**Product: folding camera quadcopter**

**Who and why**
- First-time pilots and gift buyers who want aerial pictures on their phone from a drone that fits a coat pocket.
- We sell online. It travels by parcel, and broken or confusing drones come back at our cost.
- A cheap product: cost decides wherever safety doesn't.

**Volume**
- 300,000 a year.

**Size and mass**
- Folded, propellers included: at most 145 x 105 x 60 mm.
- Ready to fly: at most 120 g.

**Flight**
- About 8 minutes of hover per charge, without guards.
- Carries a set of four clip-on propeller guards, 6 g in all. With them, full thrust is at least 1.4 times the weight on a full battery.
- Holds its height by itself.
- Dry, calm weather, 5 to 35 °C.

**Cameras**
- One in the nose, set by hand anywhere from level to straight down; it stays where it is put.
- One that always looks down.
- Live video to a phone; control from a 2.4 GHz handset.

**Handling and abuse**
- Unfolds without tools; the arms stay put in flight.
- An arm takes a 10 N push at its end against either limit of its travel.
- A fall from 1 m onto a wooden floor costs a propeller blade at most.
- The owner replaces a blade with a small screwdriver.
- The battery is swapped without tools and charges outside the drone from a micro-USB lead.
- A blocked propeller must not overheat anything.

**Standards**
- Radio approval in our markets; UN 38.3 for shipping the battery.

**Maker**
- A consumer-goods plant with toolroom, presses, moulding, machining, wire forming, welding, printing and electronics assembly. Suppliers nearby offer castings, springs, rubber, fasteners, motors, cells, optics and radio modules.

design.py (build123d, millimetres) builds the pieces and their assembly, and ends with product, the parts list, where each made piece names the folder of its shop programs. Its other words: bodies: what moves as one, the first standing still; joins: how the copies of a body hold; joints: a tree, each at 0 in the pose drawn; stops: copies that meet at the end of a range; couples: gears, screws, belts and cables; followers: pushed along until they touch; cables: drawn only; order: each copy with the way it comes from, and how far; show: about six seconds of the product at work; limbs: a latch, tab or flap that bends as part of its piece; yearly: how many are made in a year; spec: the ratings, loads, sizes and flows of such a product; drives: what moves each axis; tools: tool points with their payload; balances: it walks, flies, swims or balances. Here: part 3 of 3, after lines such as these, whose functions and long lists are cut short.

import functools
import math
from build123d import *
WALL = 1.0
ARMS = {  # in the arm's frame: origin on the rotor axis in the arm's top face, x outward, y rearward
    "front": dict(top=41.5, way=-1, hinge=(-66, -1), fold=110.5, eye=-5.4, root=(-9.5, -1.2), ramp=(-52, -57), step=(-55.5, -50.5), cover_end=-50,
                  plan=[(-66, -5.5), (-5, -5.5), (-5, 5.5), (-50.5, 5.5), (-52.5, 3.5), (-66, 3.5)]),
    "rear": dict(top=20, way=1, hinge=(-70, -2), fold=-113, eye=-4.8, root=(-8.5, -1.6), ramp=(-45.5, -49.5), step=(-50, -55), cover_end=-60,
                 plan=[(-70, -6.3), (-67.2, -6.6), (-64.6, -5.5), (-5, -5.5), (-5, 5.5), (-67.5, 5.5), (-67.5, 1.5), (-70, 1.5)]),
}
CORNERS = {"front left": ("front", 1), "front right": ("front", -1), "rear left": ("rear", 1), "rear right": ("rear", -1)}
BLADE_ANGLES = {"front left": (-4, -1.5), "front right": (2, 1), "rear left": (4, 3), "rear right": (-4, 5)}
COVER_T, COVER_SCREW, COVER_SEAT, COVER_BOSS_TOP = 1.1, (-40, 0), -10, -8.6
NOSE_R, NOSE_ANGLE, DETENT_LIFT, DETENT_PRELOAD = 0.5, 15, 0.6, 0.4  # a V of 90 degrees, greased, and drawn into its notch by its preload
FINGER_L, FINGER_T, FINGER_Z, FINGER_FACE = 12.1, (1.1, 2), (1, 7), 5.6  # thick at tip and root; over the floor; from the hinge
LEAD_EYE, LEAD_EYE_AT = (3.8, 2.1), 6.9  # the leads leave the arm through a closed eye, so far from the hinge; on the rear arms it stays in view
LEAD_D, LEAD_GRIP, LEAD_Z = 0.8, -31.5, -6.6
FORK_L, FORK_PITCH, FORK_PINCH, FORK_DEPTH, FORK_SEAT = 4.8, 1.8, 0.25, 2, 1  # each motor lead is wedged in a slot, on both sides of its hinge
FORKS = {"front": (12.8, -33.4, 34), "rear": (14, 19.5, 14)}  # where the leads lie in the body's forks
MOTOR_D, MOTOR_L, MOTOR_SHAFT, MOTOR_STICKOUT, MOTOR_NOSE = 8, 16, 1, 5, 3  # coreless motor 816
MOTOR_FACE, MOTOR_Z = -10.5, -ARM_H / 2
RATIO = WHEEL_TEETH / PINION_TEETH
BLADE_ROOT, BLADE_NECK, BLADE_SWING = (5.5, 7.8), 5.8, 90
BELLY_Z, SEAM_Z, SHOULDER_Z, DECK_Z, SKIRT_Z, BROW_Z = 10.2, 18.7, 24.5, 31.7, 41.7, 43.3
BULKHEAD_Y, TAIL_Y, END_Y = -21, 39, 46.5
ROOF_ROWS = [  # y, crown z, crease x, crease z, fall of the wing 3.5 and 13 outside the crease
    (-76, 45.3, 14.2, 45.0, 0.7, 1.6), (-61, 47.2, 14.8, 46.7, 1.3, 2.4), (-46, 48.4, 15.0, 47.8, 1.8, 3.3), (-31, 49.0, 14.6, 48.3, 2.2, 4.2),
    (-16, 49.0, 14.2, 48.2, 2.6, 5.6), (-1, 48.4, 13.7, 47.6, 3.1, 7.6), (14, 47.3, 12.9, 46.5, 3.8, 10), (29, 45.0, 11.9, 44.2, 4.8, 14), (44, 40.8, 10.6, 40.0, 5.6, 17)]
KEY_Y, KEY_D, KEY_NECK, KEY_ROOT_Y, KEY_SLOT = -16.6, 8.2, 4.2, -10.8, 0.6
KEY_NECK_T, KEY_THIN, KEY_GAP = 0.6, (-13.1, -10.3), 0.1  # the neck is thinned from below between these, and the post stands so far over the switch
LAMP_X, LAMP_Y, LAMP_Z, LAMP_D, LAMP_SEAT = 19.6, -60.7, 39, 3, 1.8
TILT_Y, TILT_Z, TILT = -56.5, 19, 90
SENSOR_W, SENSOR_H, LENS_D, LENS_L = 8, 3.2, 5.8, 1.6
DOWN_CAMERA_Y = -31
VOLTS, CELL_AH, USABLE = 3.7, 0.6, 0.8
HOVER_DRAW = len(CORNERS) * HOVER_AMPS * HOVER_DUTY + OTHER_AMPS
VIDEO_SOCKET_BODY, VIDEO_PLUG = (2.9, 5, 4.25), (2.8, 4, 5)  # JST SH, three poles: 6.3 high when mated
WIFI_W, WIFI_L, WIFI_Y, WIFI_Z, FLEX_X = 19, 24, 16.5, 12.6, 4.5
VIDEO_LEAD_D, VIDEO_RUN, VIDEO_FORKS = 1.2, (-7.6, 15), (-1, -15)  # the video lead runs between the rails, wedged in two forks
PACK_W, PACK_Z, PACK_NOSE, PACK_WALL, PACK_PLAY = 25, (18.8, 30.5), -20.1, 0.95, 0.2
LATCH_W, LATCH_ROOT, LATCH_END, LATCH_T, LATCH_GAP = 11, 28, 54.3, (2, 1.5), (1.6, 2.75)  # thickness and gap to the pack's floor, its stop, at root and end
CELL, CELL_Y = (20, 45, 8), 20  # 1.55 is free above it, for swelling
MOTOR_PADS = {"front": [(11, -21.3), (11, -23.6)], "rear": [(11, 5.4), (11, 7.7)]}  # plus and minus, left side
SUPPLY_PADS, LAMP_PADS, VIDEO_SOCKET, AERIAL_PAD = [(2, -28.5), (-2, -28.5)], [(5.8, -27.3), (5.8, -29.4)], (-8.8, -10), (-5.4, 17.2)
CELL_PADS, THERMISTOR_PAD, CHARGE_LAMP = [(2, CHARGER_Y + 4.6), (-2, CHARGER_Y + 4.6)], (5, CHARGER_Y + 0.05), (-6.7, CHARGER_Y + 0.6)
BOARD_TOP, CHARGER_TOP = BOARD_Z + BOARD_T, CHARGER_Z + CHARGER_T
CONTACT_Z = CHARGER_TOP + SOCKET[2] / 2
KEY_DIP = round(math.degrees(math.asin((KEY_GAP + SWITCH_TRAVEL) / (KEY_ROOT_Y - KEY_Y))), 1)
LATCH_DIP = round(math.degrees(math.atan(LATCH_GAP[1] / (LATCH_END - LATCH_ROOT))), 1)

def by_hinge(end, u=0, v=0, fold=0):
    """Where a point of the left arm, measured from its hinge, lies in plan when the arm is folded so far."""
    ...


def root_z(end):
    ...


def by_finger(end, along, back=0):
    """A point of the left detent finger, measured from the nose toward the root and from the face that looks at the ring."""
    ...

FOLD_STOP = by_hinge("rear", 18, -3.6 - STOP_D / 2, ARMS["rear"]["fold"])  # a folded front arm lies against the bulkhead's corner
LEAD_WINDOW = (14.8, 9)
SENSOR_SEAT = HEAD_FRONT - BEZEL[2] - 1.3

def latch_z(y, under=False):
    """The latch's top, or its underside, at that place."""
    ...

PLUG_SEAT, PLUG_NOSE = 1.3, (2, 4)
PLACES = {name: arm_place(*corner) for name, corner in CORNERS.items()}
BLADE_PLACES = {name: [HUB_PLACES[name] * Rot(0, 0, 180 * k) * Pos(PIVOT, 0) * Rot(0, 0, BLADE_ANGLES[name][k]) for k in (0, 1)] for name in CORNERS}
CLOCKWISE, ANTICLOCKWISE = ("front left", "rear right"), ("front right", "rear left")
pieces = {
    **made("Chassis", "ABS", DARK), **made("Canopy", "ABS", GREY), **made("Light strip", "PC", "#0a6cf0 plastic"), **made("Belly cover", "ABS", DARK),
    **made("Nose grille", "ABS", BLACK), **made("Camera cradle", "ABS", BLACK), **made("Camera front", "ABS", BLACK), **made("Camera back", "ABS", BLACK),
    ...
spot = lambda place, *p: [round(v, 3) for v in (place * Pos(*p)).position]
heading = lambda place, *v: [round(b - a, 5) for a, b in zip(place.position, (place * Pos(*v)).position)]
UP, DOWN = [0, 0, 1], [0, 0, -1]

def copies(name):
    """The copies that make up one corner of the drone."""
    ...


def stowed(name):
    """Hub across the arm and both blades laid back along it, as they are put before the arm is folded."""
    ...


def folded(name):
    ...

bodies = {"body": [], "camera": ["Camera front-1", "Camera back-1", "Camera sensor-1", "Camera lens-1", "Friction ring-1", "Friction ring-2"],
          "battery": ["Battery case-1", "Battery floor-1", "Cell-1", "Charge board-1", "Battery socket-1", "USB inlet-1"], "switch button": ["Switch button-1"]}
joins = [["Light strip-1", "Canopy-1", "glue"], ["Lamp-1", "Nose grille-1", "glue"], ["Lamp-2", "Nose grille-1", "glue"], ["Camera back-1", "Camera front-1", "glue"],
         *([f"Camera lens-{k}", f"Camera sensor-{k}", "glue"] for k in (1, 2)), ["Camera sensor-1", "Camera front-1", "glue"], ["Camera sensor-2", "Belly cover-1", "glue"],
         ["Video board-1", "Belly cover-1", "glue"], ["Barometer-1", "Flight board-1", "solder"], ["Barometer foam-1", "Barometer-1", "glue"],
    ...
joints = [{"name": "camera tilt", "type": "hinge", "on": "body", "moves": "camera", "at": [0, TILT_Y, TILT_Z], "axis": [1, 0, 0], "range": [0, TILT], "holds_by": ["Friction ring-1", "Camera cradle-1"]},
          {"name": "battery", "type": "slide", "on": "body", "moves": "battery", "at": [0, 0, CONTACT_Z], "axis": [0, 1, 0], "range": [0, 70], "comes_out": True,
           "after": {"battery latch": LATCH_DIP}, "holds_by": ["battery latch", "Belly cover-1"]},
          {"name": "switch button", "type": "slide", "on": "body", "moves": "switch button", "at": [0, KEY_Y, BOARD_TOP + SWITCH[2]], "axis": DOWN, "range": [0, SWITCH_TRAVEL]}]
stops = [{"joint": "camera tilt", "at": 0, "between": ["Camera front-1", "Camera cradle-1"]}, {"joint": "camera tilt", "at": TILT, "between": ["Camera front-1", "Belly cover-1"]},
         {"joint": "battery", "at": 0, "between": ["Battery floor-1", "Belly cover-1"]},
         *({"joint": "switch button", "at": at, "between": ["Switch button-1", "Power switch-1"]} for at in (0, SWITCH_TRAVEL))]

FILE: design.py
limbs = [{"name": "battery latch", "of": "Battery floor-1", "box": [[-LATCH_W / 2 - 0.3, LATCH_ROOT + 1, BELLY_Z], [LATCH_W / 2 + 0.3, LATCH_END + 0.3, PACK_Z[0] - 0.5]],
          "at": [0, LATCH_ROOT, latch_z(LATCH_ROOT) - LATCH_T[0] / 2], "axis": [1, 0, 0], "range": [0, LATCH_DIP]},
         {"name": "power key", "of": "Canopy-1", "box": [[-KEY_D / 2 - 0.2, KEY_Y - KEY_D / 2 - 0.2, BOARD_TOP], [KEY_D / 2 + 0.2, KEY_ROOT_Y - 0.3, 50]],
          "at": [0, KEY_ROOT_Y, ROOF_ROWS[4][1] - KEY_NECK_T / 2], "axis": [1, 0, 0], "range": [0, KEY_DIP]}]
followers = [{"joint": "switch button", "between": ["Switch button-1", "power key"], "toward": -1}]
couples, drives, arm_groups = [], [], []

for name, (end, side) in CORNERS.items():
    c, place, arm = copies(name), PLACES[name], ARMS[end]
    outward, fold = heading(place, 1, 0, 0), abs(arm["fold"])
    bodies |= {f"{name} arm": [c[p] for p in ("Arm", "Cover", "Motor", "Upper bush", "Lower bush")] + c["Screws"], f"{name} motor": [c["Motor shaft"], c["Pinion"]],
               f"{name} rotor": [c[p] for p in ("Crown wheel", "Rotor shaft", "Hub", "Hub plate", "Hub screw")], **{f"{name} blade {k + 1}": [b] for k, b in enumerate(c["Blades"])}}
    joins += [[c[a], c[b], "press"] for a, b in (("Upper bush", "Arm"), ("Lower bush", "Cover"), ("Pinion", "Motor shaft"), ("Crown wheel", "Rotor shaft"), ("Hub", "Rotor shaft"))]
    behind = name.replace("front", "rear")
    x, y = by_hinge(end)
    joints += [{"name": f"{name} arm", "type": "hinge", "on": "body", "moves": f"{name} arm", "at": [side * x, y, sum(root_z(end)) / 2], "axis": [0, 0, -side * arm["way"]], "range": [0, fold],
                "after": stowed(name) | (stowed(behind) | folded(behind) if end == "front" else {}), "holds_by": [c["Arm"], f"{name} detent"], "lifted": True},
               {"name": f"{name} rotor", "type": "hinge", "on": f"{name} arm", "moves": f"{name} rotor", "at": spot(place, 0, 0, -5), "axis": UP},
               {"name": f"{name} motor", "type": "hinge", "on": f"{name} arm", "moves": f"{name} motor", "at": spot(place, MOTOR_FACE, 0, MOTOR_Z), "axis": outward}]
    stops += [{"joint": f"{name} arm", "at": at, "between": [c["Arm"], c["Frame"]]} for at in (0, fold)]
    for k, blade in enumerate(c["Blades"]):
        swing = [s * BLADE_SWING - BLADE_ANGLES[name][k] for s in (-1, 1)]
        joints += [{"name": f"{name} blade {k + 1}", "type": "hinge", "on": f"{name} rotor", "moves": f"{name} blade {k + 1}", "at": spot(BLADE_PLACES[name][k], 0, 0, sum(BLADE_ROOT) / 2), "axis": UP, "range": swing}]
        stops += [{"joint": f"{name} blade {k + 1}", "at": at, "between": [blade, c["Hub"]]} for at in swing]
    couples += [{"follows": f"{name} motor", "drive": f"{name} rotor", "ratio": RATIO, "between": [c["Pinion"], c["Crown wheel"]]}]
    drives += [{"joint": f"{name} rotor", "by": [c["Motor"], c["Motor shaft"]], "rated": 0.0025, "peak": 0.004, "speed": 52000}]
    floor, root = {"front": DECK_Z, "rear": BELLY_Z + WALL}[end], by_finger(end, FINGER_L, FINGER_T[1] / 2)
    xs, ys = zip(*((side * x, y) for x, y in (by_finger(end, FINGER_L - 1.5, FINGER_T[1] + 0.1), by_finger(end, -1.2, -1.9))))
    limbs += [{"name": f"{name} detent", "of": c["Frame"], "box": [[min(xs), min(ys), floor + FINGER_Z[0] - 0.2], [max(xs), max(ys), floor + FINGER_Z[1] + 0.1]],
               "at": [side * root[0], root[1], floor + sum(FINGER_Z) / 2], "axis": [0, 0, -side * arm["way"]], "range": [0, round(math.degrees((DETENT_LIFT + DETENT_PRELOAD) / FINGER_L) + 0.1, 1)]}]
    followers += [{"joint": f"{name} detent", "between": [f"{name} detent", c["Arm"]], "toward": -1}]
    put = lambda part, way, travel=15: {"put": [c.get(part, part)], "from": way, "travel": travel}
    arm_groups += [
        {"group": f"{name} wheel", "steps": [{"put": [c["Rotor shaft"]]}, put("Crown wheel", DOWN)]},
        {"group": f"{name} motor", "steps": [{"put": [c["Motor"], c["Motor shaft"], c["Pinion"]]}]},
        {"group": f"{name} cover", "steps": [{"put": [c["Cover"]]}, put("Lower bush", UP)]},
        {"group": f"{name} arm", "steps": [{"put": [c["Arm"]]}, put("Upper bush", UP), put(f"@{name} wheel", DOWN, 20), put("Hub", UP),  # the pod is open, and the shaft's foot stands on an anvil
                                           *(put(f"@{name} {group}", DOWN, 20) for group in ("motor", "cover")), {"put": c["Screws"], "from": DOWN, "travel": 40}]}]

of_all = lambda part: [copies(name)[part] for name in CORNERS]
screws = lambda *numbers: {"put": [f"Body screw-{n}" for n in numbers], "from": DOWN, "travel": 35}
# The steps leave out the leads. Each motor's pair is threaded through the eye of its arm before the cover goes on. The rear pairs and the video plug are fed up through
# the deck as the belly rises. All leads are soldered to the flight board from above, or plugged in, while the top is open; the canopy closes last
order = [
    *arm_groups,
    {"group": "grille", "steps": [{"put": ["Nose grille-1"]}, {"put": ["Lamp-1", "Lamp-2"], "from": [0, 1, 0], "travel": 15}]},
    {"group": "canopy", "steps": [{"put": ["Canopy-1"]}, {"put": ["Light strip-1"], "from": DOWN, "travel": 20}]},
    {"group": "camera", "steps": [{"put": ["Camera front-1"]}, {"put": ["Camera sensor-1", "Camera lens-1"], "from": [0, 1, 0], "travel": 15}, {"put": ["Camera back-1"], "from": [0, 1, 0], "travel": 15},
                                  *({"put": [f"Friction ring-{k}"], "from": [side, 0, 0], "travel": 8} for k, side in ((1, 1), (2, -1)))]},
    {"group": "belly", "steps": [{"put": ["Belly cover-1"]}, {"put": ["Camera sensor-2", "Camera lens-2"], "from": UP, "travel": 25}, {"put": ["Video board-1"], "from": UP, "travel": 25},
                                 {"put": ["Damping ring-3", "Damping ring-4"], "from": UP, "travel": 25}, {"put": ["@rear left arm"], "from": UP, "travel": 25}, {"put": ["@rear right arm"], "from": UP, "travel": 25}]},
    {"group": "flight board", "steps": [{"put": ["Flight board-1"]}, {"put": ["Power switch-1", "Switch button-1"], "from": UP, "travel": 10},
                                        {"put": ["Barometer-1", "Video socket-1"], "from": UP, "travel": 10}, {"put": ["Barometer foam-1"], "from": UP, "travel": 10}]},
    {"group": "charger", "steps": [{"put": ["Charge board-1"]}, {"put": ["Battery socket-1", "USB inlet-1"], "from": UP, "travel": 10}]},
    {"group": "battery", "steps": [{"put": ["Battery floor-1"]}, {"put": ["@charger"], "from": UP, "travel": 10}, {"put": ["Cell-1"], "from": UP, "travel": 10}, {"put": ["Battery case-1"], "from": UP, "travel": 15}]},
    {"put": ["Chassis-1"]},
    {"put": ["Battery plug-1"], "from": DOWN, "travel": 15},
    {"put": ["@flight board"], "from": UP, "travel": 15},
    {"put": ["Board screw-1", "Board screw-2"], "from": UP, "travel": 15},
    {"put": ["Camera cradle-1"], "from": DOWN, "travel": 20},
    screws(5, 6),
    {"put": ["@camera"], "from": [0, -1, 0], "travel": 30},
    {"put": ["@belly"], "from": DOWN, "travel": 35},
    screws(7, 8, 9, 10),
    {"put": ["Damping ring-1", "Damping ring-2"], "from": UP, "travel": 15},
    {"put": ["@front left arm"], "from": UP, "travel": 20},
    {"put": ["@front right arm"], "from": UP, "travel": 20},
    {"put": ["@grille"], "from": UP, "travel": 15},
    {"put": ["Video plug-1"], "from": UP, "travel": 10},
    {"put": ["@canopy"], "from": UP, "travel": 20},
    screws(1, 2, 3, 4),
    {"put": [blade for pair in of_all("Blades") for blade in pair], "from": UP, "travel": 15},
    {"put": of_all("Hub plate"), "from": UP, "travel": 15},
    {"put": of_all("Hub screw"), "from": UP, "travel": 15},
    {"put": ["@battery"], "from": [0, 1, 0], "travel": 75},
]

spun = lambda turns, start: {f"{name} rotor": start(name) + (-360 if name in CLOCKWISE else 360) * turns for name in CORNERS}
blades = lambda value: {joint: value(angle) for name in CORNERS for joint, angle in stowed(name).items() if "blade" in joint}
fold_arms = lambda end, share: {joint: share * angle for name in CORNERS if end in name for joint, angle in folded(name).items()}
show = [
    {"move": {"power key": KEY_DIP}, "seconds": 0.2},
    {"move": {"power key": 0}, "light": True, "seconds": 0.2},
    {"move": spun(3, lambda name: 0) | {"camera tilt": TILT}, "seconds": 1.8, "steady": True},
    {"move": spun(4, lambda name: stowed(name)[f"{name} rotor"]) | {"camera tilt": 0}, "seconds": 0.9},
    {"move": blades(lambda angle: angle), "seconds": 0.6},
    {"move": fold_arms("rear", 1), "seconds": 0.7},
    {"move": fold_arms("front", 1), "seconds": 0.7},
    {"move": fold_arms("front", 0), "seconds": 0.6},
    {"move": fold_arms("rear", 0), "seconds": 0.6},
    {"move": blades(lambda angle: 0), "seconds": 0.4},
]


def cable(d, colour, *stations):
    """Stations are a body, a point and, where it is not that of its neighbours, a direction."""
    points = [Vector(*station[1]) for station in stations]
    legs = [(b - a).normalized() for a, b in zip(points, points[1:])]
    ways = [Vector(*station[2]) if station[2:] else a + b for station, a, b in zip(stations, legs[:1] + legs, legs + legs[-1:])]
    tidy = lambda v: [round(c, 3) for c in v]
    return {"d": d, "finish": f"{colour} plastic", "through": [[station[0], tidy(p), tidy(way.normalized())] for station, p, way in zip(stations, points, ways)]}


def motor_lead(name, k):
    """Lead k (0 is plus) runs down the arm, out of its eye and round the hinge, and is soldered to the flight board"""
    (end, side), s = CORNERS[name], 1 - 2 * k
    arm, place, (x, y) = ARMS[end], PLACES[name], MOTOR_PADS[end][k]
    inner, (u, v), level = -arm["way"], arm["hinge"], arm["eye"] + s * (LEAD_D + 0.1) / 2
    in_arm = lambda a, b, z, *way: (f"{name} arm", spot(place, a, side * b, z), *([heading(place, way[0], side * way[1], way[2])] if way else []))
    in_body = lambda a, b, z, *way: ("body", (side * a, b, z), *([(side * way[0], *way[1:])] if way else []))
    fork_x, fork_y, fork_z = FORKS[end]
    slot, eye = s * FORK_PITCH / 2, u + LEAD_EYE_AT
    run = [in_arm(MOTOR_FACE - MOTOR_L + 0.4, inner * slot, LEAD_Z, -1, 0, 0), in_arm(LEAD_GRIP - WALL / 2, inner * slot, LEAD_Z, -1, 0, 0),
           in_arm(COVER_SCREW[0], inner * 3.1, LEAD_Z + s * 0.5, -1, 0, 0)]
    if end == "front":
        run += [in_arm(eye + 5, v + 0.3, level, -1, 0, 0), in_arm(eye + 0.2, v + 3.5, level, -0.5, 1, 0), in_arm(u + 2, v + 7.6, arm["eye"] + s * 0.45, -1, 0.3, 0),
                in_body(18, -31.4 + s * 0.2, fork_z + 1.3 + s * 0.45, -1, -0.3, -0.25), in_body(fork_x, fork_y + slot, fork_z, -1, 0, 0),
                in_body(fork_x - 4.9 - s * 0.1, fork_y + slot + 2.6, fork_z + 3.9 + s * 0.1, 0, 0.8, 1), in_body(x - 1.7 - s * 0.3, y - 4.2, BOARD_TOP + 3.9 - s * 0.2, 0.4, 1, -0.2)]
    else:
        rise = (LEAD_WINDOW[0], y + 3.6)
        radius = (Vector(*rise) - Vector(x, y)) / 2
        arch = [Vector(x, y, BOARD_TOP + radius.length * math.sin(a)) + radius * (1 + math.cos(a)) for a in map(math.radians, (45, 90, 135))]
        run += [in_arm(eye + 5, v + 1.1, level, -1, -0.1, 0), in_arm(eye, v - 2.5, level, -0.55, -1, 0), in_arm(u + 2.4, v - 6.3, level, -1, -0.4, 0),
                in_body(17.5, 25 + s * 0.2, fork_z + 0.7 + s * 0.5, -1, -0.55, -0.1), in_body(fork_x - slot, fork_y, fork_z, 0, -1, 0), in_body(fork_x - slot, FOLD_STOP[1], fork_z, 0, -1, 0),
                in_body(*rise, SEAM_Z, 0, 0, 1), in_body(*rise, BOARD_TOP, 0, 0, 1), *(in_body(*p) for p in arch)]
    colours = ("white", "black") if name in CLOCKWISE else ("red", "blue")
    return cable(LEAD_D, colours[k], *run, in_body(x, y, BOARD_TOP, *((0, 0.3, -1) if end == "front" else DOWN)))


def lamp_lead(side, k):
    (x, y), z = LAMP_PADS[k], LAMP_Z + 1.25 - 2.5 * k
    return cable(0.5, ("red", "black")[k], ("body", (side * LAMP_X, LAMP_Y + 4, z), (-side * 0.3, 1, 0)), ("body", (side * 11, -49, z + 0.5)),
                 ("body", (side * (x + 0.5), y - 4, z + 0.8)), ("body", (side * x, y, BOARD_TOP), (0, 0.2, -1)))


def supply_lead(k):
    x, y = SUPPLY_PADS[k]
    return cable(1.2, ("red", "black")[k], ("body", (x, BULKHEAD_Y - WALL - 4, CONTACT_Z), (0, -1, 0)), ("body", (x, y - 12, DECK_Z + 2), UP),
                 ("body", (x, y - 6, BOARD_TOP + 5.4), (0, 1, 0)), ("body", (x, y, BOARD_TOP), (0, 0.2, -1)))


def cell_lead(d, colour, pad):
    return cable(d, colour, ("battery", (pad[0], CELL_Y - CELL[1] / 2, CHARGER_TOP + 3.5), (0, -1, 0)), ("battery", (*pad, CHARGER_TOP), (0, -0.5, -1)))


# Rails: the cell (15 A) gives 3.7 V through the charge board, the battery connector and two leads to J1 of the flight board: 4 x 1.1 x 0.73 + 0.33 = 3.5 A in a hover,
# so 8.1 minutes from four fifths of its charge, and 7.5 A at full throttle.
# U5 makes 3.0 V, 50 mA, for the controller, gyroscope, barometer and radio, which are on that board. USB gives 5 V, 0.3 A, to the charger, which reads the cell's thermistor.
# Motors: 1.8 A each at full throttle and 6.2 A when blocked, switched by Q1 to Q4 (21 A) over a pair of AWG 28 leads from J2 to J5. The two motors of a side
# return through a shunt, R13 or R14, that the controller reads at every pulse: it holds a side to 4.8 A, and stops all four
# when a side has drawn for 0.1 s more than turning motors do at that throttle. It must raise the throttle gradually, since rotors gathering speed draw more too.
# Nose lamps: Q5, a pair each from J6 and J7. Video module: 3.7 V, 0.25 A, switched by Q6, over a three-core lead from J8; it feeds both cameras over their flexes.
# The power key wakes the controller, and resistors keep all six gates off without it. The stops on a blocked rotor, the handset's command, a lost signal and a flat cell
# are firmware, which is not written here
FLEX_END = (WIFI_Y - WIFI_L / 2 + 0.5, WIFI_Z + 1.4)
cables = [
    *(motor_lead(name, k) for name in CORNERS for k in (0, 1)), *(lamp_lead(side, k) for side in (1, -1) for k in (0, 1)), supply_lead(0), supply_lead(1),
    cell_lead(1.2, "red", CELL_PADS[0]), cell_lead(1.2, "black", CELL_PADS[1]), cell_lead(0.5, "yellow", THERMISTOR_PAD),
    cable(VIDEO_LEAD_D, "white", ("body", (*VIDEO_SOCKET, BOARD_TOP + PLUG_SEAT + VIDEO_PLUG[2]), (0, -0.4, 1)), ("body", (-8.3, -16, 45.6), (0.05, -1, 0)), ("body", (-5.6, -33, 44.6), (0.1, -1, -0.25)),
          ("body", (-5, -42, DECK_Z + 1), DOWN), ("body", (-5.8, -36, 20), (-0.2, 1, -0.7)), *(("body", (VIDEO_RUN[0], y, VIDEO_RUN[1]), (0, 1, 0)) for y in reversed(VIDEO_FORKS)),
          ("body", (VIDEO_RUN[0], 7, WIFI_Z + 3), (0, 1, 0)), ("body", (VIDEO_RUN[0], 15, WIFI_Z + 1.3), (0, 1, -0.3))),
    cable(0.3, "amber", ("camera", (0, TILT_Y - SENSOR_SEAT + SENSOR_H, TILT_Z + 1), (0, 1, 0)), ("camera", (0, TILT_Y + 5.8, TILT_Z + 2.9), (0, 1, 0.3)), ("body", (0, -45, 28.4), (0, 1, 0)),
          ("body", (0, -42, 25), DOWN), ("body", (0, -42, 16), DOWN), ("body", (0, -39.6, 13.6), (0, 1, 0)), ("body", (0, -37.2, 16.5), UP), ("body", (0, -33.5, 20), (0, 1, 0)),
          ("body", (1.5, -22, 16.5), (0.15, 1, -0.2)), ("body", (FLEX_X, *FLEX_END), (0, 1, 0))),  # its loop pays out as the camera tilts
    cable(0.3, "amber", ("body", (0, DOWN_CAMERA_Y + SENSOR_W / 2, BELLY_Z + 4.3), (0, 1, 0)), ("body", (-FLEX_X, *FLEX_END), (0, 1, 0))),
    cable(0.6, "grey", ("body", (*AERIAL_PAD, BOARD_TOP), UP), ("body", (-4.5, 22, 41.5), (0.2, 1, 0)), ("body", (-1, 32, 40.5)), ("body", (0.5, 36.8, 35.5), (0.2, 0.1, -1)), ("body", (3.2, 36.8, 32.4), (1, 0, -0.2))),  # aerial of the radio
    cable(0.6, "grey", ("body", (8, 15, WIFI_Z + 0.8), (0, -0.4, 1)), ("body", (8.6, 10, 15.8), (0, -1, 0)), ("body", (8, -15, 14))),  # aerial of the video module
]
# A finger pushes a pod against its stop; an arm clicks out of its detent at about 0.6 N; a blade swings freely; a rotor lifts 0.42 N on a full cell.
loads = [*({"joint": f"{name} arm", "newtons": 10} for name in CORNERS), *({"joint": f"{name} blade {k}", "newtons": 0.5} for name in CORNERS for k in (1, 2)),
         *({"on": hub, "newtons": 0.42, "way": UP} for hub in of_all("Hub"))]

product = {
    "name": "Folding camera quadcopter", "yearly": 300000, "balances": True,
    "pieces": pieces, "bodies": bodies, "joins": joins, "joints": joints, "stops": stops, "couples": couples, "drives": drives,
    "limbs": limbs, "followers": followers, "cables": cables, "order": order, "show": show,
    "tools": [{"on": "Chassis-1", "at": [0, 0, DECK_Z], "payload_kg": 0.006}],  # four propeller guards, one on each pod, taken at their middle
    "spec": {"grams": 94, "volts": VOLTS, "watts": round(VOLTS * HOVER_DRAW, 1), "run_hours": round(USABLE * CELL_AH / HOVER_DRAW, 3), "loads": loads},
}
